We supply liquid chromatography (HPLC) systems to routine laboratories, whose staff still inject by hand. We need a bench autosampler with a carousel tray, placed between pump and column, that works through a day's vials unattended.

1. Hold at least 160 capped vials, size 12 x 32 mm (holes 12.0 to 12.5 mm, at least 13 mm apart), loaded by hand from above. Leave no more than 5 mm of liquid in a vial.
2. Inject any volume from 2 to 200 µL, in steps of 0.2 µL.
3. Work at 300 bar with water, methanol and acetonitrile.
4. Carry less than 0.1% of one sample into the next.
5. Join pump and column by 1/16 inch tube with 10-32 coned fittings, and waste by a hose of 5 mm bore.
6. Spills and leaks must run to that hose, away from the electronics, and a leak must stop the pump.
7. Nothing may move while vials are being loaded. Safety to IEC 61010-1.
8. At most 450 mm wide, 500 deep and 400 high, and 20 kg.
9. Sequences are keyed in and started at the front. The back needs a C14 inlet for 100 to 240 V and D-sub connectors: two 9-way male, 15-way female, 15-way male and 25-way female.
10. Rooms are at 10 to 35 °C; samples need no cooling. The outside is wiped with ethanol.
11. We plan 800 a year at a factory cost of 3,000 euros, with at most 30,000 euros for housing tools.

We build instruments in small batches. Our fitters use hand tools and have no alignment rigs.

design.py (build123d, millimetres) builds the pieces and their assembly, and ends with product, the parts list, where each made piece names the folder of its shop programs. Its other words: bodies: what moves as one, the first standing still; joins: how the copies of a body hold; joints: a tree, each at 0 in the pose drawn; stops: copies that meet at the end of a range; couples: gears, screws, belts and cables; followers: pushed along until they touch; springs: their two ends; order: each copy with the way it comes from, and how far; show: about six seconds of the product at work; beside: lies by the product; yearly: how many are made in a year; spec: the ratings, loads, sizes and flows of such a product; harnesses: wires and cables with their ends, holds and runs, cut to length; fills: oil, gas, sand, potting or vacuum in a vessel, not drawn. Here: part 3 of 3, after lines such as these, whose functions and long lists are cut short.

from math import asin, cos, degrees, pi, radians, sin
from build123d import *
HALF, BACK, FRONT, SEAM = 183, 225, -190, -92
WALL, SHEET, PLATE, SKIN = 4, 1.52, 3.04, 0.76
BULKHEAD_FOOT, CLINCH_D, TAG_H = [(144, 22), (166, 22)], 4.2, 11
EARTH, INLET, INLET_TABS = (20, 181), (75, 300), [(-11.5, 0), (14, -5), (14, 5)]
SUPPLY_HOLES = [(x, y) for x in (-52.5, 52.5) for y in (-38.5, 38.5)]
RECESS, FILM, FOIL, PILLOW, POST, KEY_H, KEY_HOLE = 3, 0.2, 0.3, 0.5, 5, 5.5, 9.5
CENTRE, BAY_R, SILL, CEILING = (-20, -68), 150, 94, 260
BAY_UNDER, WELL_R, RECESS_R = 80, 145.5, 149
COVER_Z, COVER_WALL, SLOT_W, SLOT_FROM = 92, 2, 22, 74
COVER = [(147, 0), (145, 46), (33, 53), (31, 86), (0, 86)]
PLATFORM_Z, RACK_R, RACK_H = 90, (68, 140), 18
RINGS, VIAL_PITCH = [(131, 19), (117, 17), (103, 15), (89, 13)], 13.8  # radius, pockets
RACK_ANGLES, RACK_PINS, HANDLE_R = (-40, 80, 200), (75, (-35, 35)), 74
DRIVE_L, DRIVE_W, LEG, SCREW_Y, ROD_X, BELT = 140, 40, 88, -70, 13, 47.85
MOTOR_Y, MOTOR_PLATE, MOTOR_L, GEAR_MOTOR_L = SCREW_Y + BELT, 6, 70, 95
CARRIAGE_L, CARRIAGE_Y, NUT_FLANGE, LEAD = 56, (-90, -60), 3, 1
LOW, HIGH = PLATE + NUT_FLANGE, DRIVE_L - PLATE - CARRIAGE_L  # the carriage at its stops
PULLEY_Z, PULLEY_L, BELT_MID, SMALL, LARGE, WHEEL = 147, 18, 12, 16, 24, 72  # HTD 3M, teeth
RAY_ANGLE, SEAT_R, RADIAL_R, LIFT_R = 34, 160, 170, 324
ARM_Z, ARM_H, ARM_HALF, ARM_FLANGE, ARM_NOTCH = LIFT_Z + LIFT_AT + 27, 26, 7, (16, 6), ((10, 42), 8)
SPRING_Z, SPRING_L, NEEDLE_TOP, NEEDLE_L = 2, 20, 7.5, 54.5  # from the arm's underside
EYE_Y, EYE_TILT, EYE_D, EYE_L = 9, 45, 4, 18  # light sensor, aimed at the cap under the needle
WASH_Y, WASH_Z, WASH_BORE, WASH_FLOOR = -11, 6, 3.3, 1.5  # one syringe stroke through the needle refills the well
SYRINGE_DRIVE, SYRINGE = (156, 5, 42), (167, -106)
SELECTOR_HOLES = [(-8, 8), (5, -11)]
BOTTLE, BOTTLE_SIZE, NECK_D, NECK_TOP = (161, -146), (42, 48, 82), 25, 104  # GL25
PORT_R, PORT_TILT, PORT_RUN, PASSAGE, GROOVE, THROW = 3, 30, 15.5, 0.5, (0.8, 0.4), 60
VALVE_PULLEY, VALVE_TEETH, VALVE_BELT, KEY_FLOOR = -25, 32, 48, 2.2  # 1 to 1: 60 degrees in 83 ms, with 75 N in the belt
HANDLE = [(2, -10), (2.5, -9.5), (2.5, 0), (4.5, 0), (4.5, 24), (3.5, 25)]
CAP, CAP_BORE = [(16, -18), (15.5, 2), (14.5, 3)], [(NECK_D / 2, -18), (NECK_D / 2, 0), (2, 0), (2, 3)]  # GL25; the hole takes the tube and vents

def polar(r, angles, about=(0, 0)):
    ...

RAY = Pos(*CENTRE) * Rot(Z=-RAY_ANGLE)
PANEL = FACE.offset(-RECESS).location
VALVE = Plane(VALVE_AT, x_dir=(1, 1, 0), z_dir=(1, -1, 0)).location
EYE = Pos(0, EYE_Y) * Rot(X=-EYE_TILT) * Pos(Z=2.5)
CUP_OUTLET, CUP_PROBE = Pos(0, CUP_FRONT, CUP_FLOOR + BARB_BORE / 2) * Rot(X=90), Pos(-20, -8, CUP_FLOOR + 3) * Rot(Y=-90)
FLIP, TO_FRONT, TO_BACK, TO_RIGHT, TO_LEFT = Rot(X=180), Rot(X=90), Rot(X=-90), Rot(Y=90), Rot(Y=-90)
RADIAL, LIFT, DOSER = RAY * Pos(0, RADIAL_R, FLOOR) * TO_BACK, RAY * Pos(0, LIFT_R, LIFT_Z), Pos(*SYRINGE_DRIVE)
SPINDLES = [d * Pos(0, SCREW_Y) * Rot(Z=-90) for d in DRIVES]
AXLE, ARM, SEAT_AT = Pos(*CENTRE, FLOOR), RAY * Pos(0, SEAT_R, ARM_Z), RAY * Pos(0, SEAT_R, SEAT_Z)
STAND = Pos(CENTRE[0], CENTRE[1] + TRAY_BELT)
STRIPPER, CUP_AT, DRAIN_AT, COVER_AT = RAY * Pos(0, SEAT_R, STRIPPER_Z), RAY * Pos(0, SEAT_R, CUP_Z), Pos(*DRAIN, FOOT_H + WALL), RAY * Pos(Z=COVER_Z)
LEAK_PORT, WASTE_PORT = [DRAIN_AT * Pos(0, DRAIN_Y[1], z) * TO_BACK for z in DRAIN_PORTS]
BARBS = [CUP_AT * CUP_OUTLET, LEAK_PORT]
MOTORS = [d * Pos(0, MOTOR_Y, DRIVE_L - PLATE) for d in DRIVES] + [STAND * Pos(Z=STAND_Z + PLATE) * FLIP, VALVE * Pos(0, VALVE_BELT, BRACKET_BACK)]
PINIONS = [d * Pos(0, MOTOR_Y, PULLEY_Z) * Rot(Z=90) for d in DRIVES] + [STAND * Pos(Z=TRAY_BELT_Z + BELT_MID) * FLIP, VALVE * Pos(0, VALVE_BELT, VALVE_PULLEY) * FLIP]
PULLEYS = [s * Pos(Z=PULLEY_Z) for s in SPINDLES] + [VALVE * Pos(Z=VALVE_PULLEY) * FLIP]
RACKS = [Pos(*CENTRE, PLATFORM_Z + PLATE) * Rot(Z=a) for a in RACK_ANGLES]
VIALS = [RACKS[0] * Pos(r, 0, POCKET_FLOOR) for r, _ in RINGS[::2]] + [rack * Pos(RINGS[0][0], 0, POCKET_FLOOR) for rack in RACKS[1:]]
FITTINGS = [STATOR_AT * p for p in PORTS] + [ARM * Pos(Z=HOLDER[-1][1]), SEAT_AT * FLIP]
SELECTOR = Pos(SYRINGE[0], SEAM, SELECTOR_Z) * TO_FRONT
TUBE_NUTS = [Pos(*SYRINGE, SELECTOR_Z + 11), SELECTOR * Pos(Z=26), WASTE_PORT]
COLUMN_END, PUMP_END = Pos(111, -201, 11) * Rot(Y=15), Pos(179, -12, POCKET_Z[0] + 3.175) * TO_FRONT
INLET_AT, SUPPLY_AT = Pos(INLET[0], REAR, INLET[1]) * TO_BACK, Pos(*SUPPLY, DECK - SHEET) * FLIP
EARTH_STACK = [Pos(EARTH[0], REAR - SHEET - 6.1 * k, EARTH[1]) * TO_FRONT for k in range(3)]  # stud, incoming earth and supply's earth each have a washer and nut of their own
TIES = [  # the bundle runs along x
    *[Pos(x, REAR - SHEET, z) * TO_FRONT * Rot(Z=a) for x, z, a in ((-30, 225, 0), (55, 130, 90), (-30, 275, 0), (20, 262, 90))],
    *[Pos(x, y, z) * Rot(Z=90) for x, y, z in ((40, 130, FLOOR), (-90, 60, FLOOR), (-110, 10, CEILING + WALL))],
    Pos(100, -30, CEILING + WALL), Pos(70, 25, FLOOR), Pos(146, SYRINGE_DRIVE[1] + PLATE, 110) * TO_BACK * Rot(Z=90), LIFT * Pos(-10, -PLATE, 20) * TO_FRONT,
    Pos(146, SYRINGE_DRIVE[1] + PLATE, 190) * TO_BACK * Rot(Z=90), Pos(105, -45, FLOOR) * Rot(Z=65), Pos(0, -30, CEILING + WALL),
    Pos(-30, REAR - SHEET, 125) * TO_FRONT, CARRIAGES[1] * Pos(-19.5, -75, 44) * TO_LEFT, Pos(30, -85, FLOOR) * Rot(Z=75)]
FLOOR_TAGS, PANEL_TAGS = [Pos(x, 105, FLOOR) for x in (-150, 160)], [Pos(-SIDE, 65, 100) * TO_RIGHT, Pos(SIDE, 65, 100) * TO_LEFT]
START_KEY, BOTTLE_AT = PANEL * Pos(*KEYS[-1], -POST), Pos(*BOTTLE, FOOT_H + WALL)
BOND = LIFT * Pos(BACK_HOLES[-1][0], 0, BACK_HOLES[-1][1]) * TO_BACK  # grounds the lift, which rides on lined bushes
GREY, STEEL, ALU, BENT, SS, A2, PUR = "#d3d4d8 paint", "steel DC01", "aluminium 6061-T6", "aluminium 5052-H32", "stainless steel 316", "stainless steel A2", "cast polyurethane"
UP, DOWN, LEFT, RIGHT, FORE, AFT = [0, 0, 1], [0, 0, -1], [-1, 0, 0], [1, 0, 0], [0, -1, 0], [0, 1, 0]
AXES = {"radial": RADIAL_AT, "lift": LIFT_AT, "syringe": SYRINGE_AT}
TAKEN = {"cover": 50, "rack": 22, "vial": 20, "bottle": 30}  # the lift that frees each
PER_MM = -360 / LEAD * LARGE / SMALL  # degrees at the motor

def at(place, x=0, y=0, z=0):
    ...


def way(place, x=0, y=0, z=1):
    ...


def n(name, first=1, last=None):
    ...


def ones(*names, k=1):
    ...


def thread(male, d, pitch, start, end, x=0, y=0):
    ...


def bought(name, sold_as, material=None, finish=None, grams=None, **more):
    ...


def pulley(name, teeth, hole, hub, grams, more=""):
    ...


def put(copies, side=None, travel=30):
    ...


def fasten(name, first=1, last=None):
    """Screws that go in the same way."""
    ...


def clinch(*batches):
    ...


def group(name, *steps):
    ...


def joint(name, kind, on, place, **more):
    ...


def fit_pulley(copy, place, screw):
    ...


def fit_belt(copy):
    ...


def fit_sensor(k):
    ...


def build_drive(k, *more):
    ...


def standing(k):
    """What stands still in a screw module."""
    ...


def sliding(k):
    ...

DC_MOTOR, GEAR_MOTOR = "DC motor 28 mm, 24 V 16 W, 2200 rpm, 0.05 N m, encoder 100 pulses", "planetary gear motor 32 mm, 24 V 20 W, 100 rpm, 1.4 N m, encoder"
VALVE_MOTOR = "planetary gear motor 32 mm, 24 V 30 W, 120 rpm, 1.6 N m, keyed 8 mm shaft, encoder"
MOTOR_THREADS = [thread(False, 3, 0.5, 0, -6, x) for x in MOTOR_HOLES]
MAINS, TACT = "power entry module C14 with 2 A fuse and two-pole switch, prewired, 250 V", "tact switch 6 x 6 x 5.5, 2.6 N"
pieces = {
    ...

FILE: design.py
    **bought("Vial sensor", "reflective light sensor 4 x 18, 5 V, with leads", "PC", "black plastic", 0.5), **bought("Needle magnet", "ring magnet 13 x 8 x 3, NdFeB", "steel", "nickel", 1.8),
    **bought("Platform screw", "knurled thumb screw DIN 653 M5 x 10", "stainless steel", "stainless steel", 11, threads=[thread(True, 5, 0.8, 0, -10)]),
    **bought("LCD", "graphic LCD 128 x 64, chip on glass, 80 x 46, 5 V 0.3 W", "glass", "#8f9670 plastic", 30), **bought("LED display", "LED display, 3 digits, 33 x 15, 0.2 W", "epoxy", "#231a1d plastic", 4),
    **bought("Key switch", TACT, "PA6", "black plastic", 0.2), **bought("Key stem", TACT, "PA6", "black plastic", 0.05),  # the other 31 are parts of the panel board
    **{name: {"bought": f"D-sub {kind}, straight, with jack screws", "material": "steel", "finish": "zinc steel", "grams": 9} for name, kind in (
        ("Serial plug", "9 male"), ("Remote socket", "15 female"), ("Position plug", "15 male"), ("Relay socket", "25 female"))},
    **bought("Tie mount", "self-adhesive cable tie mount 19 x 19", "PA6", "white plastic", 0.8), **bought("Toothed washer", "toothed lock washer 5.3 x 10 x 0.6", "spring steel", "zinc steel", 0.2),
    **bought("Floor tag", "steel weld tag 6.3", "mild steel", "copper", 1), **bought("Panel tag", "aluminium weld tag 6.3", BENT, "aluminium", 0.4),
    **bought("Strut sleeve", "spacer sleeve 6 x 3.2 x 18.5", "aluminium", "aluminium", 1),
    **bought("Grommet", "grommet 10 x 7 for 1.5 sheet", "rubber", "black rubber", 0.7),
    **bought("Board spacer", "spacer sleeve 6 x 3.2 x 6.5", "aluminium", "aluminium", 0.4), **bought("Large washer", "large washer ISO 7093 M5", "stainless steel", "stainless steel", 1.5),
    **bought("Power supply", "enclosed power supply 24 V 108 W, 4.5 A, 129 x 97 x 30, input 100 to 240 V", "aluminium", "aluminium", 340, threads=[thread(False, 3, 0.5, 0, 3, *p) for p in SUPPLY_HOLES]),
    **bought("Mains inlet", MAINS, "PA6", "black plastic", 27), **bought("Mains rocker", MAINS, "PC", "black plastic", 1.5),
    **bought("Guide rod", "hardened ground shaft 6 h6 x 134, both ends tapped M3", "hardened shaft steel", "chrome", 29, threads=[thread(False, 3, 0.5, PLATE, 12), thread(False, 3, 0.5, DRIVE_L - PLATE, DRIVE_L - 12)]),
    **bought("Guide bush", "wrapped composite bush 6 x 8 x 10", "bronze", "bronze", 1.6), **bought("End bush", "sintered bronze bush 5 x 8 x 3", "sintered bronze", "bronze", 0.7),
    **bought("Pulley spacer", "spacer ring 6 x 8 x 2", "steel", "steel", 0.4), **bought("Tray spacer", "spacer ring 12 x 14.5 x 3", "steel", "steel", 1.2), **bought("Wave washer", "wave washer 12 x 15, free height 1.2", "spring steel", "steel", 0.1),
    **bought("Motor", DC_MOTOR, "steel", "#b9b06a paint", 170, threads=MOTOR_THREADS), **bought("Motor shaft", DC_MOTOR, "steel", "steel", 7),
    **bought("Gear motor", GEAR_MOTOR, "steel", "zinc steel", 290, threads=MOTOR_THREADS), **bought("Gear motor shaft", GEAR_MOTOR, "steel", "steel", 7),
    **pulley("Motor pulley", SMALL, 6, 13, 6), **pulley("Driven pulley", LARGE, 6, 14, 14), **pulley("Tray pulley", WHEEL, 12, 20, 115),
    **bought("Valve motor", VALVE_MOTOR, "steel", "zinc steel", 340, threads=MOTOR_THREADS), **bought("Valve motor shaft", VALVE_MOTOR, "steel", "steel", 12), **pulley("Valve pulley", VALVE_TEETH, 8, 20, 26, " with keyway"),
    **bought("Valve key", "parallel key DIN 6885 A 3 x 3 x 12", "steel", "steel", 0.8), **bought("Valve sleeve", "spacer sleeve 8 x 4.3 x 3", "stainless steel", "stainless steel", 0.8),
    **bought("Valve belt", "timing belt HTD 3M, 9 wide, endless, 192 long", "rubber", "black rubber", 4, flexible=True),
    **bought("Belt", "timing belt HTD 3M, 9 wide, endless, 156 long", "rubber", "black rubber", 3, flexible=True), **bought("Tray belt", "timing belt HTD 3M, 9 wide, endless, 537 long", "rubber", "black rubber", 11, flexible=True),
    **bought("Index sensor", "Hall sensor, flange mount, 5 V, with leads", "PA6", "black plastic", 5),
    **bought("Vial", "vial 12x32 with cap and pre-slit septum", "glass", "clear", 3, prop=True),
    **bought("Disc spring", "stainless Belleville washer 20 x 10.2 x 1.1, free height 1.55, 1450 N as fitted", "stainless spring steel 301", "stainless steel", 2),
    **bought("Thrust bearing", "stainless thrust ball bearing F10-18M, 10 x 18 x 5.5", "stainless steel 440C", "stainless steel", 5),
    **bought("Fitting", "10-32 nut and ferrule for 1/16 in tube", SS, "stainless steel", 2, threads=[thread(True, 4.83, 0.794, 2, -4.5)]),
    **bought("Needle fitting", "10-32 nut and ferrule for 1/16 in tube, on the needle", SS, "stainless steel", 2, threads=[thread(True, 4.83, 0.794, 2, -4.5)]),
    **bought("Column fitting", "10-32 PEEK fitting for 1/16 in tube", "PEEK", "#c2ad85 plastic", 0.5), **bought("Pump fitting", "10-32 nut and ferrule for 1/16 in tube, swaged on", SS, "stainless steel", 2),
    **bought("Thumb screw", "knurled thumb screw DIN 653 M3 x 12", "stainless steel", "stainless steel", 3, threads=[thread(True, 3, 0.5, 0, -12)]), **bought("Syringe seal", "PTFE washer 5.2 x 1.5 x 0.6", "PTFE", "white plastic", 0.02),
    **bought("Solenoid valve", "3-way PTFE isolation solenoid valve, 1/4-28 ports, 7 bar, 24 V 2.5 W", "PTFE", "white plastic", 55,
             threads=[*[thread(False, 3, 0.5, 0, 6, *p) for p in SELECTOR_HOLES], thread(False, 6.35, 0.907, 26, 19),
                      *[{"male": False, "d": 6.35, "pitch": 0.907, "from": [0, 11 * s, SEAM - SYRINGE[1]], "to": [0, 4 * s, SEAM - SYRINGE[1]]} for s in (-1, 1)]]),
    **bought("Inlet filter", "solvent inlet filter, 10 micron, for 1/16 in tube", SS, "stainless steel", 6),
    **bought("Tube nut", "1/4-28 flangeless nut and ferrule for 1/16 in tube", "PEEK", "#c2ad85 plastic", 1, threads=[thread(True, 6.35, 0.907, 2, -5.5)]),
}

bodies = {
    "frame": ["Chassis-1"],
    "radial": sliding(1) + standing(2) + ones("Shoe", "Stripper", "Vial sensor", "Bond screw") + n("Stripper screw", 1, 2) + ["Tie mount-11"],
    "lift": sliding(2) + ones("Needle arm", "Needle spring") + n("Sensor board screw", 7, 8) + ["Sensor board-4", "Tie mount-16"],
    "needle": ones("Needle holder", "Needle", "Needle fitting", "Needle magnet") + n("Needle nut", 1, 2) + ["Fitting-7"],
    "syringe": sliding(3) + ones("Plunger arm", "Thumb screw", "Plunger button", "Plunger", "Plunger tip"),
    **{f"{axis} screw": ones("Lead screw", "Screw bearing inner", "Pulley spacer", "Driven pulley", "Pulley nut", k=k) + n("Set screw", k + 5) for k, axis in enumerate(AXES, 1)},
    **{f"{axis} motor": ones("Motor shaft", "Motor pulley", "Set screw", k=k) for k, axis in enumerate(AXES, 1)},
    "tray": ones("Tray shaft", "Tray pulley", "Tray spacer", "Wave washer", "Axle screw", "Index magnet", "Platform", "Drive pin", "Platform screw") + n("Tray bearing inner", 1, 2)
    + n("Rack pin", 1, 6) + n("Rack", 2, 3) + n("Rack handle", 2, 3) + n("Vial", 3, 4) + ["Large washer-2", "Set screw-10"],
    "tray motor": ["Gear motor shaft-1", "Motor pulley-4", "Set screw-4"],
    "valve": ones("Valve shaft", "Stop pin", "Rotor seal") + n("Seal pin", 1, 3) + ["Valve pulley-2", "Valve key-1", "Set screw-9"],
    "valve motor": ["Valve motor shaft-1", "Valve pulley-1", "Set screw-5"],
    "cover": ones("Carousel cover", "Cover magnet"), "rack": ["Rack-1", "Rack handle-1", "Vial-2"], "vial": ["Vial-1"], "bottle": ones("Wash bottle", "Inlet filter"), "cap": ["Bottle cap-1"], "rocker": ["Mains rocker-1"], "stem": ["Key stem-1"],
}

joints = [
    *[j for (axis, z), on, spindle, motor in zip(AXES.items(), ("frame", "radial", "frame"), SPINDLES, MOTORS) for j in (
        joint(axis, "slide", on, spindle, range=[LOW - z, HIGH - z]), joint(f"{axis} screw", "hinge", on, spindle), joint(f"{axis} motor", "hinge", on, motor, range=[(HIGH - z) * PER_MM, (LOW - z) * PER_MM]))],
    joint("needle", "slide", "lift", ARM, range=[0, 6.5]),
    joint("tray", "hinge", "frame", AXLE), joint("tray motor", "hinge", "frame", STAND),
    joint("valve", "hinge", "frame", VALVE, range=[0, THROW]), joint("valve motor", "hinge", "frame", MOTORS[4], range=[0, THROW]),
    joint("cover", "slide", "frame", AXLE, range=[0, TAKEN["cover"]], loose=True),
    joint("rack", "slide", "tray", RACKS[0], range=[0, TAKEN["rack"]], lifts_off=True, comes_out=True, after={"cover": TAKEN["cover"]}),
    joint("vial", "slide", "rack", VIALS[0], range=[0, TAKEN["vial"]], lifts_off=True, comes_out=True, after={"cover": TAKEN["cover"]}),
    joint("bottle", "slide", "frame", BOTTLE_AT, range=[0, TAKEN["bottle"]], loose=True),
    joint("cap", "screw", "bottle", BOTTLE_AT, range=[0, 1080], pitch=3.5, comes_out=True),
    joint("rocker", "hinge", "frame", INLET_AT * Pos(14, 0, 2) * TO_RIGHT, range=[0, 18], holds_by=["Mains rocker-1", "Mains inlet-1"]),
    joint("stem", "slide", "frame", START_KEY, range=[-0.25, 0]),
]

OUT, IN, INWARD, BESIDE = way(VALVE), way(VALVE, z=-1), way(RADIAL, z=-1), way(RAY, 1, 0, 0)
PORT_COPIES = n("Serial plug", 1, 2) + ones("Remote socket", "Position plug", "Relay socket")
order = [
    put("Chassis-1"), put(n("Floor tag", 1, 2), UP), put(n("Clinch nut", 1, 4), UP), put(n("Sensor standoff", 1, 2), DOWN), put(n("Socket standoff", 1, 7), AFT), *clinch((1, 12), (13, 14), (15, 16), (17, 18)),
    put("Large washer-1", AFT), fasten("Earth screw"), put("Toothed washer-1", FORE), put("Earth nut-1", FORE), put(ones("Mains inlet", "Mains rocker"), AFT, 40),
    put([*n("Tie mount", 1, 4), "Tie mount-15"], FORE), put([f"Tie mount-{k}" for k in (5, 6, 9, 13, 17)], UP), group("board", put("Main board-1"), put(PORT_COPIES, AFT)),
    fasten("Board screw"), put(n("Board spacer", 1, 6), FORE), put("@board", FORE), put(n("Board nut", 1, 6), FORE), fasten("Socket screw"),
    # Carousel drive
    group("bearings", put("Tray housing-1"), put(ones("Tray bearing outer", "Tray bearing inner"), DOWN), put(ones("Tray bearing outer", "Tray bearing inner", k=2), UP)),
    put("@bearings", UP), fasten("Housing screw"), put("Index sensor-1", UP), fasten("Sensor screw"),
    group("axle", put("Tray shaft-1"), put("Drive pin-1", UP), put("Tray pulley-1", DOWN, 60), put("Set screw-10", RIGHT, 6), put(ones("Index magnet", "Tray spacer"), DOWN, 40)),
    put("@axle", UP, 45), put("Wave washer-1", DOWN), put("Large washer-2", DOWN), fasten("Axle screw"),
    group("tray drive", put("Motor stand-1"), put(ones("Gear motor", "Gear motor shaft"), UP), fasten("Gear motor screw", 1, 2), *fit_pulley("Motor pulley-4", PINIONS[3], 4)),
    put("@tray drive", UP), fasten("Floor screw", 1, 2), fit_belt("Tray belt-1"),
    # Needle drive
    group("cup", put("Leak cup-1"), put("Hose barb-1", INWARD), put("Leak sensor-1", way(CUP_AT * CUP_PROBE))),
    *build_drive(1), put("@drive 1", UP), fasten("Frame screw", 1, 4), put("@cup", INWARD), fasten("Cup screw"), put("Drive cover-1", BESIDE, 12), fasten("Cover screw", 1, 2),
    group("shoe", put("Shoe-1"), put("Stripper-1", UP), fasten("Stripper screw"), put("Vial sensor-1", way(STRIPPER * EYE))), put("@shoe", UP),
    *build_drive(2, fasten("Bond screw")), {"put": ["@drive 2"], "path": [[0, 0, 45], way(RAY, 100, 0, 0)]}, fasten("Carriage screw", 1, 4), put("Tie mount-11", INWARD, 10), put("Tie mount-16", way(TIES[15])),
    put("Drive cover-2", BESIDE, 12), fasten("Cover screw", 3, 4),
    group("needle", put("Needle-1"), put("Needle fitting-1", UP)),
    group("arm", put("Needle arm-1"), put("Needle spring-1", DOWN), put("Needle holder-1", DOWN, 45), *[put(c, UP) for c in ("Needle nut-1", "Needle magnet-1", "Needle nut-2", "Fitting-7")],
          put("@needle", DOWN), *fit_sensor(4)),
    put("@arm", INWARD), fasten("Carriage screw", 5, 8),
    # Front
    group("keys", put("Key plate-1"), put(n("Panel standoff", 1, 10), way(PANEL)), put("Window film-1", way(PANEL)), put("Key foil-1", way(PANEL))),
    group("displays", put("Panel board-1"), put(["LCD-1", *n("LED display", 1, 2)], way(PANEL)), put(ones("Key switch", "Key stem"), way(PANEL))),
    group("front", put("Bezel-1"), {"put": ["Well ring-1"], "path": [[0, 0, 20], [0, -320, 0]]}, put("Sensor board-5", AFT), fasten("Bay screw"), put("@keys", way(PANEL)), {"put": ["@displays"], "path": [way(PANEL, z=-10), [0, 90, 0]]}, fasten("Panel screw"), put([*n("Tie mount", 7, 8), "Tie mount-14"], UP)),
    put("@front", UP, 330),
    group("seat", put("Seat block-1"), put(ones("Wash well", "Needle seat"), UP), fasten("Seat clamp screw"), put("Fitting-8", DOWN)), {"put": ["@seat"], "path": [[0, 0, 15], way(RADIAL, z=-50)]}, fasten("Seat screw"),
    # Syringe drive
    group("fluid panel", put("Fluid panel-1"), *clinch((19, 20), (21, 21)), put(n("Grommet", 1, 2), FORE), put("Solenoid valve-1", FORE, 35), fasten("Selector screw"), put("Tube nut-1", UP, 10), put("Tube nut-2", FORE)),
    put("@fluid panel", RIGHT, 60), fasten("Floor screw", 5, 6), fasten("Bezel screw", 3, 3),
    group("plunger", put("Plunger-1"), put("Plunger button-1", DOWN), put("Plunger tip-1", UP)),
    group("syringe", put("Syringe barrel-1"), put("Syringe seal-2", UP), put("Syringe hub-1", UP), put("@plunger", DOWN, 95)),
    put("Syringe seal-1", DOWN), put("@syringe", DOWN, 15),
    *build_drive(3), group("doser", put("Bulkhead-1"), put(["Tie mount-10", "Tie mount-12"], AFT), put("@drive 3", FORE), fasten("Frame screw", 5, 8), put("Drive cover-3", RIGHT), fasten("Cover screw", 5, 6),
                           put("Plunger arm-1", FORE), fasten("Carriage screw", 9, 10)),
    {"put": ["@doser"], "path": [[0, 40, 0], [60, 0, 0]]}, fasten("Floor screw", 3, 4),
    {"put": n("Strut sleeve", 1, 2), "path": [[0, 20, 0], [60, 0, 0]]}, fasten("Strut screw"), put("Thumb screw-1", DOWN, 15),
    # Injection valve
    group("rotor", put("Valve shaft-1"), put("Stop pin-1", way(VALVE, -1, 0, 0)), put(n("Seal pin", 1, 3), OUT), put("Rotor seal-1", OUT)),
    group("valve", put("Valve body-1"), put(n("Stator pin", 1, 2), OUT), put("@rotor", OUT, 70), put("Stator ring-1", OUT), put("Stator-1", OUT), fasten("Stator screw"),
          *[put(c, IN, 60) for c in ("Thrust bearing-1", "Disc spring-2", "Disc spring-1", "Pressure nut-1")], *[put(f"Fitting-{k}", way(f), 15) for k, f in enumerate(FITTINGS[:6], 1)]),
    group("injector", put("Valve bracket-1"), put(ones("Valve motor", "Valve motor shaft"), IN), fasten("Valve motor screw"),
          {"put": ["Valve pulley-1"], "path": [way(VALVE, z=PULLEY_L + 0.5), way(VALVE, 45, 0, 0)]}, put("Set screw-5", way(VALVE, 1, 0, 0), 6), put("Valve pocket-1", OUT), put(n("Valve sleeve", 1, 2), OUT),
          put("@valve", OUT, 60), fasten("Valve screw"), put("Valve key-1", way(VALVE, 1, 0, 0)), *fit_pulley("Valve pulley-2", PULLEYS[3], 9), fit_belt("Valve belt-1")),
    group("deck", put("Deck-1"), *clinch((22, 23)), put("@injector", DOWN), fasten("Hanger screw")),
    {"put": ["@deck"], "path": [[0, 34, 0], [0, 0, 130]]}, fasten("Deck screw"), fasten("Brow screw"), put("Pump fitting-1", RIGHT),
    {"put": ["Power supply-1"], "path": [[0, 0, -18], [-180, 0, 0]]}, put(n("Supply washer", 1, 4), UP), fasten("Supply screw"),
    *[put(c, FORE, 20) for k in (2, 3) for c in ones("Toothed washer", "Earth nut", k=k)],
    # Covers and ware
    group("base", put("Base-1"), put("Drain block-1", UP), put("Drain fitting-1", DOWN)),
    put("@base", DOWN, 40), fasten("Apron screw"), put(n("Foot", 1, 4), DOWN), fasten("Foot screw"), {"put": ["Hose barb-2", "Tube nut-3"], "path": [[0, 25, 0], [0, 0, 90], [0, -100, 0]]},
    group("left", put("Left panel-1"), put("Panel tag-1", RIGHT)), put("@left", LEFT), fasten("Side screw", 5, 6), fasten("Bezel screw", 1, 2),
    group("right", put("Right panel-1"), put("Panel tag-2", LEFT)), put("@right", RIGHT, 40), fasten("Side screw", 1, 4), put("Top cover-1", UP, 45), fasten("Lid screw"),
    {"put": ["Spill tray-1"], "turn": {"at": at(COVER_AT, y=RECESS_R), "axis": way(RAY, -1, 0, 0), "angle": 9}, "path": [[0, -12, 0.5], [0, 0, 30], [0, -320, 0]]},  # its back edge goes under the seat block's nose
    group("platform", put("Platform-1"), put(n("Rack pin", 1, 6), UP)), {"put": ["@platform"], "path": [[0, 0, 22], [0, -320, 0]]}, put("Platform screw-1", UP),
    *[group(f"rack {k}", put(f"Rack-{k}"), put(f"Rack handle-{k}", UP)) for k in (1, 2, 3)], group("cover", put("Carousel cover-1"), put("Cover magnet-1", AFT)),
    *[{"put": [c], "path": [[0, 0, 50], [0, -320, 0]]} for c in ("@rack 1", "@rack 2", "@rack 3", *n("Vial", 1, 4), "@cover")],
    group("bottle", put("Wash bottle-1"), put("Inlet filter-1", UP, 110), put("Bottle cap-1", UP)), {"put": ["@bottle"], "path": [[0, 0, 30], [70, 0, 0]]}, put("Column fitting-1", FORE),
]

MOTOR_NAMES = ("RADIAL", "LIFT", "SYRINGE", "TRAY", "VALVE")
SENSOR_NAMES = ("RADIAL_HOME", "LIFT_HOME", "SYRINGE_HOME", "NEEDLE", "COVER", "VIAL", "LEAK")
PLUGS = {  # on the main board, with their nets
    **{m.lower(): (f"J{k}", [f"{m}_M1", f"{m}_M2", "+5V", "GND", f"{m}_A", f"{m}_B"]) for k, m in enumerate(MOTOR_NAMES, 2)},
    "solenoid": ("J7", ["+24V_WASH", "WASH_OUT"]), "index": ("J8", ["+5V", "GND", "INDEX"]),
    "panel": ("J9", ["+5V", "GND", "SCK", "GND", "MOSI", "MISO", "CS_KEY", "CS_LED", "CS_LCD", "LCD_A0"]),
    **{s.lower(): (f"J{k}", ["+5V", "GND", s]) for k, s in enumerate(SENSOR_NAMES, 16)},
}
COLOURS, LID_OFF = ("red", "black", "orange", "blue", "green", "white", "yellow", "brown", "grey", "violet"), "Power supply-1"


def end(copy, by, place, out=(0, 0, 1), **more):
    return {"on": copy, "by": by, "at": at(place), "out": way(place, *out), **more}


def tie(k, high=8, aside=0):
    return {"tie": f"Tie mount-{k}", "at": at(TIES[k - 1], 0, aside, high), "along": way(TIES[k - 1], 1, 0, 0)}


def harness(name, ends, ties, runs, holds=None, **more):
    return {"name": name, "after": LID_OFF, "ends": ends, "holds": {f"t{k}": tie(k) for k in ties} | (holds or {}), "runs": runs, **more}


def from_board(name, ends, ties, runs, bond=None, **more):
    """Pin to pin from the main board's plugs."""
    wires = [[net + ">OUT" * (net in SENSOR_NAMES[:5]), f"{PLUGS[e][0]}.{k}", f"{e}.{k}", f"AWG28 flex {COLOURS[k - 1]}", 0.8 if "_M" in net else 0.1] for e in ends for k, net in enumerate(PLUGS[e][1], 1)]
    ends = ends | {PLUGS[e][0]: {"board": "Main board-1", "ref": PLUGS[e][0], "keyed": "label"} for e in ends}
    if bond:
        ends["bond"] = bond
        wires.append(["GND", "lift.4", "bond.1", "AWG28 flex black"])
    return harness(name, ends, ties, runs, wires=wires, **more)


def fitting(k):
    return end(f"Fitting-{k}", "fitting", FITTINGS[k - 1] * Pos(Z=8))


def line(name, kind, a, b, *via, ties=(), d=1.6, **more):
    return harness(name, {"a": a, "b": b}, ties, [["a", *via, "b"]], cables=[{"kind": kind, "d": d, "from": "a", "to": "b"}], **more)


TERMINALS = [end("Power supply-1", "fork M3", SUPPLY_AT * Pos(56, 9.5 * k - 40.75, 19.5), (1, 0, 0), row=DOWN) for k in range(7)]
TABS = [end("Mains inlet-1", "spade 4.8", INLET_AT * Pos(x, y, -32), (0, 0, -1)) for x, y in INLET_TABS]
EYELETS = [end("Earth screw-1", "ring M5", EARTH_STACK[k] * Pos(Z=-0.8), out, row=FORE, after=step) for k, out, step in ((1, (1, 0, 0), LID_OFF), (2, (0, 1, 0), "Earth nut-2"))]

MOTOR_ENDS = {m.lower(): end(copy, "JST PH 6", place * Pos(Z=-length - 6), (0, 0, -1), row=way(place, 0, 1, 0), keyed="label")
              for m, copy, place, length in zip(MOTOR_NAMES, n("Motor", 1, 3) + ones("Gear motor", "Valve motor"), MOTORS, [MOTOR_L] * 3 + [GEAR_MOTOR_L] * 2)}
*HALL_ENDS, COVER_END = [(s.lower(), {"board": f"Sensor board-{k}", "ref": "J1", "keyed": "label"}) for k, s in enumerate(SENSOR_NAMES[:5], 1)]
LEAD_ENDS = {"solenoid": end("Solenoid valve-1", "lead", SELECTOR * Pos(-8, 0, -24), (-1, 0, 0)),
             "vial": end("Vial sensor-1", "lead", STRIPPER * EYE * Pos(Z=EYE_L)), "leak": end("Leak sensor-1", "lead", CUP_AT * CUP_PROBE * Pos(Z=5))}
STEEL_LINE, SOFT_LINE = "grey stainless capillary hose 1.6x0.25", "white PTFE hose 1.6x0.8"
PUMP_COIL = [[205, 25, 295], [178, 30, 314], [165, -15, 310], [172, -35, 275], [165, -10, 238], [165, 35, 240], [150, 25, 245], [160, -20, 240]]  # stowed in the pocket, it reaches a pump beside the sampler


def coil(k):
    """One turn of the sample loop, on the bay's roof"""
    r = 45 + 7 * k
    return [round(2 * pi * r), *[[x, y, CEILING + WALL + 4] for x, y in polar(r, range(150, 391, 60), (0, -85))], f"turn{k}"]


def slot(k):
    """Through the wall of the valve's pocket."""
    return [[174, -22, 263 + 3.5 * k], [146, -22, 263 + 3.5 * k]]


harnesses = [
    harness("Mains", dict(zip(("l", "n", "e", "E", "L", "N", "in", "out"), TERMINALS[:3] + TABS + EYELETS)), [4],
            [*[{"via": [core, 120, core.lower()], "cover": "sleeve"} for core in "LN"], ["E", 160, "in"], ["out", 70, "t4", 105, "e"]],
            wires=[["L", "L.1", "l.1", "0.75 mm2 brown", 1], ["N", "N.1", "n.1", "0.75 mm2 blue", 1], ["PE", "E.1", "in.1", "0.75 mm2 green-yellow"], ["PE", "out.1", "e.1", "0.75 mm2 green-yellow"]]),
    *[harness(f"{side} earth", {"a": end(f"Floor tag-{k}", "spade 6.3", a * Pos(Z=TAG_H)), "b": end(f"Panel tag-{k}", "spade 6.3", b * Pos(Z=TAG_H))}, [], [["a", 120, "b"]], wires=[["PE", "a.1", "b.1", "0.75 mm2 green-yellow"]])
      for k, (side, a, b) in enumerate(zip(("Left", "Right"), FLOOR_TAGS, PANEL_TAGS), 1)],
    harness("24 V", {"minus": TERMINALS[4], "plus": TERMINALS[5], "J1": {"board": "Main board-1", "ref": "J1"}}, [3], [["J1", 60, "t3"], ["t3", 115, "minus"], ["t3", 125, "plus"]],
            wires=[["+24V", "plus.1", "J1.1", "AWG20 red", 3], ["GND", "minus.1", "J1.2", "AWG20 black", 3]]),
    from_board("Drives", MOTOR_ENDS | dict(HALL_ENDS) | LEAD_ENDS, [1, 2, 5, 9, 10, 11, 15, 16], [
        *[[f"J{k}", length, "t1"] for k, length in enumerate((95, 80, 65, 60, 65, 65), 2)], ["t1", 110, "tray"], ["t1", 155, "valve"], ["t1", 145, "t2", 155, "t5", 125, "t9"], ["t2", 110, "t11", 50, "lift"],
        {"via": ["t9", 135, at(RADIAL, 45, -14, 25), at(RADIAL, 20, -18, 35), "radial"], "cover": "sleeve"}, ["t9", 130, "t10"], ["t10", 90, [128, -10, 85], "syringe"], ["t10", 195, [132, -15, 215], "solenoid"],
        *[[f"J{k}", length, "t15"] for k, length in zip((16, 17, 18, 19, 21, 22), (60, 50, 50, 50, 65, 75))], ["t15", 100, "t2"], ["t5", 125, "radial_home"], ["t5", 75, "leak"], ["t10", 100, [129, -12, 130], "syringe_home"],
        ["t11", 115, at(LIFT, -12, -48, 60), "lift_home"], ["t11", 130, at(LIFT, -24, -50, 14), at(LIFT, -22, -97, 22), "dab", 32, "vial"], ["t11", 135, "t16", 70, at(ARM, -12, 62, ARM_H + 12), "needle"],
        ["t11", 120, at(LIFT, 23, -5, 40), at(LIFT, 14, 5, 75), "bond"]], end("Bond screw-1", "ring M3", BOND, (0, 1, 0), row=way(BOND)),
        holds={"dab": {"by": "glue", "on": "Stripper-1", "at": at(STRIPPER, -7, 48, 8), "along": way(STRIPPER, 0, 1, 0)}}),
    from_board("Cover", dict([COVER_END]), [], [["J20", 110, "cover"]]),
    from_board("Index", {"index": end("Index sensor-1", "lead", Pos(CENTRE[0] - 46, CENTRE[1], 49), (-1, 0, 0))}, [6], [["J8", 210, "t6", 155, "index"]]),
    from_board("Panel", {"panel": {"board": "Panel board-1", "ref": "J1"}}, [7], [{"via": ["J9", 205, "t7", 190, "panel"], "cover": "grey sleeve"}]),
    line("Pump line", STEEL_LINE, fitting(1), end("Pump fitting-1", "fitting", PUMP_END * Pos(Z=8)), 330, *PUMP_COIL),
    line("Column line", "red PEEK hose 1.6x0.13", fitting(2), end("Column fitting-1", "fitting", COLUMN_END * Pos(Z=8)), 475, *slot(5), [150, -92, 280], [180, -165, 240], [150, -192, 125], after="Column fitting-1"),
    line("Seat line", STEEL_LINE, fitting(3), fitting(8), 175, *slot(4), [126, 0, 245], [136, 18, 215], "t12", 200, [95, 45, 70], ties=[12]),
    line("Waste line", SOFT_LINE, fitting(4), end("Tube nut-3", "fitting", WASTE_PORT * Pos(Z=10)), 350, *slot(1), [124, 5, 215], [118, 10, 70], "t13", 190, ties=[13], after="Hose barb-2"),
    line("Leak hose", "white silicone hose 8x5", *[end(f"Hose barb-{k}", "fitting", b * Pos(Z=13)) for k, b in enumerate(BARBS, 1)], 135, "t17", 100, holds={"t17": tie(17, 10)}, d=8, after="Hose barb-2"),
    line("Syringe line", SOFT_LINE, fitting(5), end("Tube nut-1", "fitting", TUBE_NUTS[0] * Pos(Z=10)), 165, *slot(3), [166, -90, 280]),
    # 515 microlitres of hard-drawn 19 gauge tube with 1/16 in sleeves on its ends; its last turn, bent to shape at mid travel, follows the needle as a spring
    line("Sample loop", "grey stainless capillary hose 1.07x0.69", fitting(6), fitting(7), 155, *slot(2), "t8", 104, [50, -32, 280], "turn0", *coil(1), *coil(2), 420, [-65, -15, 280], [-70, 50, 295], [10, 80, 305], [60, 68, 285],
         ties=[8], holds={f"turn{k}": tie(14, 6, 5 * k - 5) for k in range(3)}, d=1.07),
    line("Wash line", SOFT_LINE, end("Tube nut-2", "fitting", TUBE_NUTS[1] * Pos(Z=10)), end("Inlet filter-1", "fitting", BOTTLE_AT * Pos(Z=13)), 235, at(BOTTLE_AT, z=NECK_TOP + 10), after="@bottle"),
]


def act(name, move, to, grip, where, by, curve, hold="Base-1"):
    return {"act": name, "joint": move, "from": 0, "to": to, "grip": grip, "at": where, "hold": hold, "by": by, "curve": curve, "source": "worked"}


def lifting(name, move, grip, where, newtons):
    return act(name, move, TAKEN[move], grip, where, ["weight"], [[0, newtons], [TAKEN[move], newtons]])


spec = {
    "size": [400, 450, 360], "grams": 17000,
    "volts": 230, "watts": 100, "bar": 340, "range_c": [10, 35], "meets": ["water", "methanol", "acetonitrile"],
    "wetted": ones("Needle", "Needle holder", "Needle seat", "Wash well", "Stator", "Rotor seal", "Syringe barrel", "Syringe hub", "Syringe seal", "Plunger", "Plunger tip", "Solenoid valve", "Inlet filter", "Wash bottle"),
    "mates": [["Rack-1", "vial 12x32 hole"], *[[c, "10-32 port"] for c in ones("Stator", "Needle seat", "Needle holder")], ["Syringe hub-1", "1/4-28 fitting"], ["Wash bottle-1", "GL25 neck"], ["Bottle cap-1", "GL25 cap"]],
    "work": [*[{"drive": f"{axis} motor", "by": "motor", "out": axis, "travel": travel, "newtons": force, "rated": 50} for axis, travel, force in zip(AXES, (71, 41, 60), (10, 58, 10))],  # the lift: 34 N and the drag of its bushes
             {"drive": "valve motor", "by": "motor", "out": "valve", "travel": THROW, "newtons": 1150, "rated": 1600}],
    "flows": [{"of": "water", "bar": 340, "in": at(FITTINGS[0]), "out": at(FITTINGS[5]), "open": {"valve": THROW}, "shut": {"valve": 0}, "bore": 0.25}],
    "acts": [
        act("switch on", "rocker", 18, "Mains rocker-1", at(INLET_AT, 14, -7, 6), ["spring of the bought switch"], [[0, 1], [8, 5], [18, 0]]),
        act("screw cap", "cap", 1080, "Bottle cap-1", at(BOTTLE_AT, CAP[1][0], 0, NECK_TOP - 6), [ones("Bottle cap", "Wash bottle")], [[0, 600], [30, 40], [1080, 20]], "Wash bottle-1"),
        lifting("lift", "bottle", "Wash bottle-1", at(BOTTLE_AT, 0, -BOTTLE_SIZE[1] / 2, 55), 1.5),
        lifting("lift", "cover", "Carousel cover-1", at(RAY, COVER[3][0], 0, COVER_Z + 72), 2.8),
        lifting("tube from hole", "vial", "Vial-1", at(VIALS[0], 5.5, 0, 30), 0.05),
        lifting("lift", "rack", "Rack handle-1", at(RACKS[0], HANDLE_R, HANDLE[3][0], RACK_H + 18), 1.6),
        act("key press", "stem", -0.25, "Key stem-1", at(START_KEY, z=KEY_H), ["dome of the bought switch"], [[0, 0], [-0.15, 2.6], [-0.25, 1.6]]),
    ],
}

product = {
    "name": "Carousel HPLC autosampler",
    "yearly": 800,
    "pieces": pieces, "bodies": bodies, "joints": joints, "order": order, "harnesses": harnesses, "spec": spec,
    "joins": [
        *[[c, "Chassis-1", "press"] for c in n("Clinch nut", 1, 4) + n("Sensor standoff", 1, 2) + n("Socket standoff", 1, 7)], *[[c, "Key plate-1", "press"] for c in n("Panel standoff", 1, 10)],
        *[[f"Sheet nut-{k}", sheet, "press"] for k, sheet in enumerate(["Chassis-1"] * 18 + ["Fluid panel-1"] * 3 + ["Deck-1"] * 2, 1)],
        *[[c, sheet, "weld"] for c, sheet in zip(n("Floor tag", 1, 2) + n("Panel tag", 1, 2), ones("Chassis", "Chassis", "Left panel", "Right panel"))],  # stud welds, masked from the coat
        ["Key foil-1", "Window film-1", "glue"], ["Window film-1", "Key plate-1", "glue"], ["Key plate-1", "Bezel-1", "glue"], ["Well ring-1", "Bezel-1", "glue"], ["Spill tray-1", "Well ring-1", "rests"],
        *[[c, "Panel board-1", "solder"] for c in ("LCD-1", "Key switch-1", *n("LED display", 1, 2))], ["Mains inlet-1", "Chassis-1", "snap"],
        *[[f"{a}-{k}", f"{b}-{k}", "press"] for k in (1, 2, 3) for a, b in (("Lead nut", "Carriage"), ("End bush", "Drive frame"))], *[[f"Guide bush-{k + 1}", f"Carriage-{k // 4 + 1}", "press"] for k in range(12)],
        *[[c, "Main board-1", "solder"] for c in PORT_COPIES], *[[f"Tie mount-{k}", on, "glue"] for k, on in enumerate(["Chassis-1"] * 6 + ["Bezel-1", "Bezel-1", "Chassis-1", "Bulkhead-1", "Drive frame-2", "Bulkhead-1", "Chassis-1", "Bezel-1", "Chassis-1", "Carriage-2", "Chassis-1"], 1)],
        ["Needle-1", "Needle fitting-1", "crimp"],  # the ferrule is swaged on
        ["Vial sensor-1", "Stripper-1", "glue"], ["Cover magnet-1", "Carousel cover-1", "glue"], *[[*ones("Home magnet", "Carriage", k=k), "glue"] for k in (1, 2, 3)],
        ["Wash well-1", "Seat block-1", "press"], ["Drive pin-1", "Tray shaft-1", "press"], *[[c, "Tray housing-1", "press"] for c in n("Tray bearing outer", 1, 2)], ["Index magnet-1", "Tray pulley-1", "glue"],
        *[[c, "Platform-1", "press"] for c in n("Rack pin", 1, 6)], *[[c, "Platform-1", "rests"] for c in n("Rack", 2, 3)], *[[f"Vial-{k + 1}", f"Rack-{k}", "rests"] for k in (1, 2, 3)],
        *[[c, "Valve shaft-1", "press"] for c in ("Stop pin-1", *n("Seal pin", 1, 3))], *[[c, "Valve body-1", "press"] for c in n("Stator pin", 1, 2)],
        ["Plunger-1", "Plunger button-1", "glue"], ["Plunger-1", "Plunger tip-1", "stake"], ["Syringe barrel-1", "Syringe hub-1", "glue"], ["Inlet filter-1", "Wash bottle-1", "rests"],
        ["Pump fitting-1", "Valve pocket-1", "rests"],  # its capillary holds it there until it goes into the pump
    ],
    "stops": [
        *[s for k, (axis, z) in enumerate(AXES.items(), 1) for s in ({"joint": axis, "at": LOW - z, "between": ones("Lead nut", "Drive frame", k=k)}, {"joint": axis, "at": HIGH - z, "between": ones("Carriage", "Drive frame", k=k)})],
        *[{"joint": "valve", "at": a, "between": ones("Stop pin", "Valve body")} for a in (0, THROW)],
        {"joint": "needle", "at": 0, "between": ones("Needle nut", "Needle arm")}, {"joint": "cap", "at": 0, "between": ones("Bottle cap", "Wash bottle")},
    ],
    "couples": [
        *[c for k, axis in enumerate(AXES, 1) for c in ({"follows": f"{axis} screw", "drive": f"{axis} motor", "between": ones("Driven pulley", "Motor pulley", k=k), "belt": f"Belt-{k}"},
                                                        {"follows": axis, "drive": f"{axis} screw", "ratio": -LEAD / 360, "between": ones("Lead nut", "Lead screw", k=k)})],
        {"follows": "tray", "drive": "tray motor", "between": ["Tray pulley-1", "Motor pulley-4"], "belt": "Tray belt-1"},
        {"follows": "valve", "drive": "valve motor", "between": ["Valve pulley-2", "Valve pulley-1"], "belt": "Valve belt-1"},
    ],
    "followers": [{"joint": "needle", "between": ones("Needle", "Needle seat"), "toward": -1}],
    "springs": [{"copy": "Needle spring-1", "from": ["needle", at(ARM, z=SPRING_Z)], "to": ["lift", at(ARM, z=SPRING_Z + SPRING_L)]}],
    "beside": ["Column fitting-1"],  # it hangs on its capillary, down to the bench, until it goes into the column
    "fills": [{"in": "Wash bottle-1", "of": "water", "litres": 0.12}],
    "show": [
        {"move": {"tray motor": (90 - RAY_ANGLE - RACK_ANGLES[0]) * WHEEL / SMALL, "radial motor": (RINGS[2][0] - SEAT_R) * PER_MM}, "light": True, "seconds": 1.5},
        {"move": {"lift motor": -41 * PER_MM}, "seconds": 0.7}, {"move": {"syringe motor": -60 * PER_MM}, "seconds": 1}, {"move": {"lift motor": 0}, "seconds": 0.7},
        {"move": {"radial motor": WASH_Y * PER_MM}, "seconds": 0.6}, {"move": {"lift motor": -41 * PER_MM}, "seconds": 0.4}, {"move": {"lift motor": 0}, "seconds": 0.4},
        {"move": {"radial motor": 0}, "seconds": 0.2}, {"move": {"lift motor": -40 * PER_MM}, "seconds": 0.7}, {"move": {"valve motor": THROW}, "seconds": 0.4}, {"move": {"syringe motor": 0}, "seconds": 0.7},
    ],
}
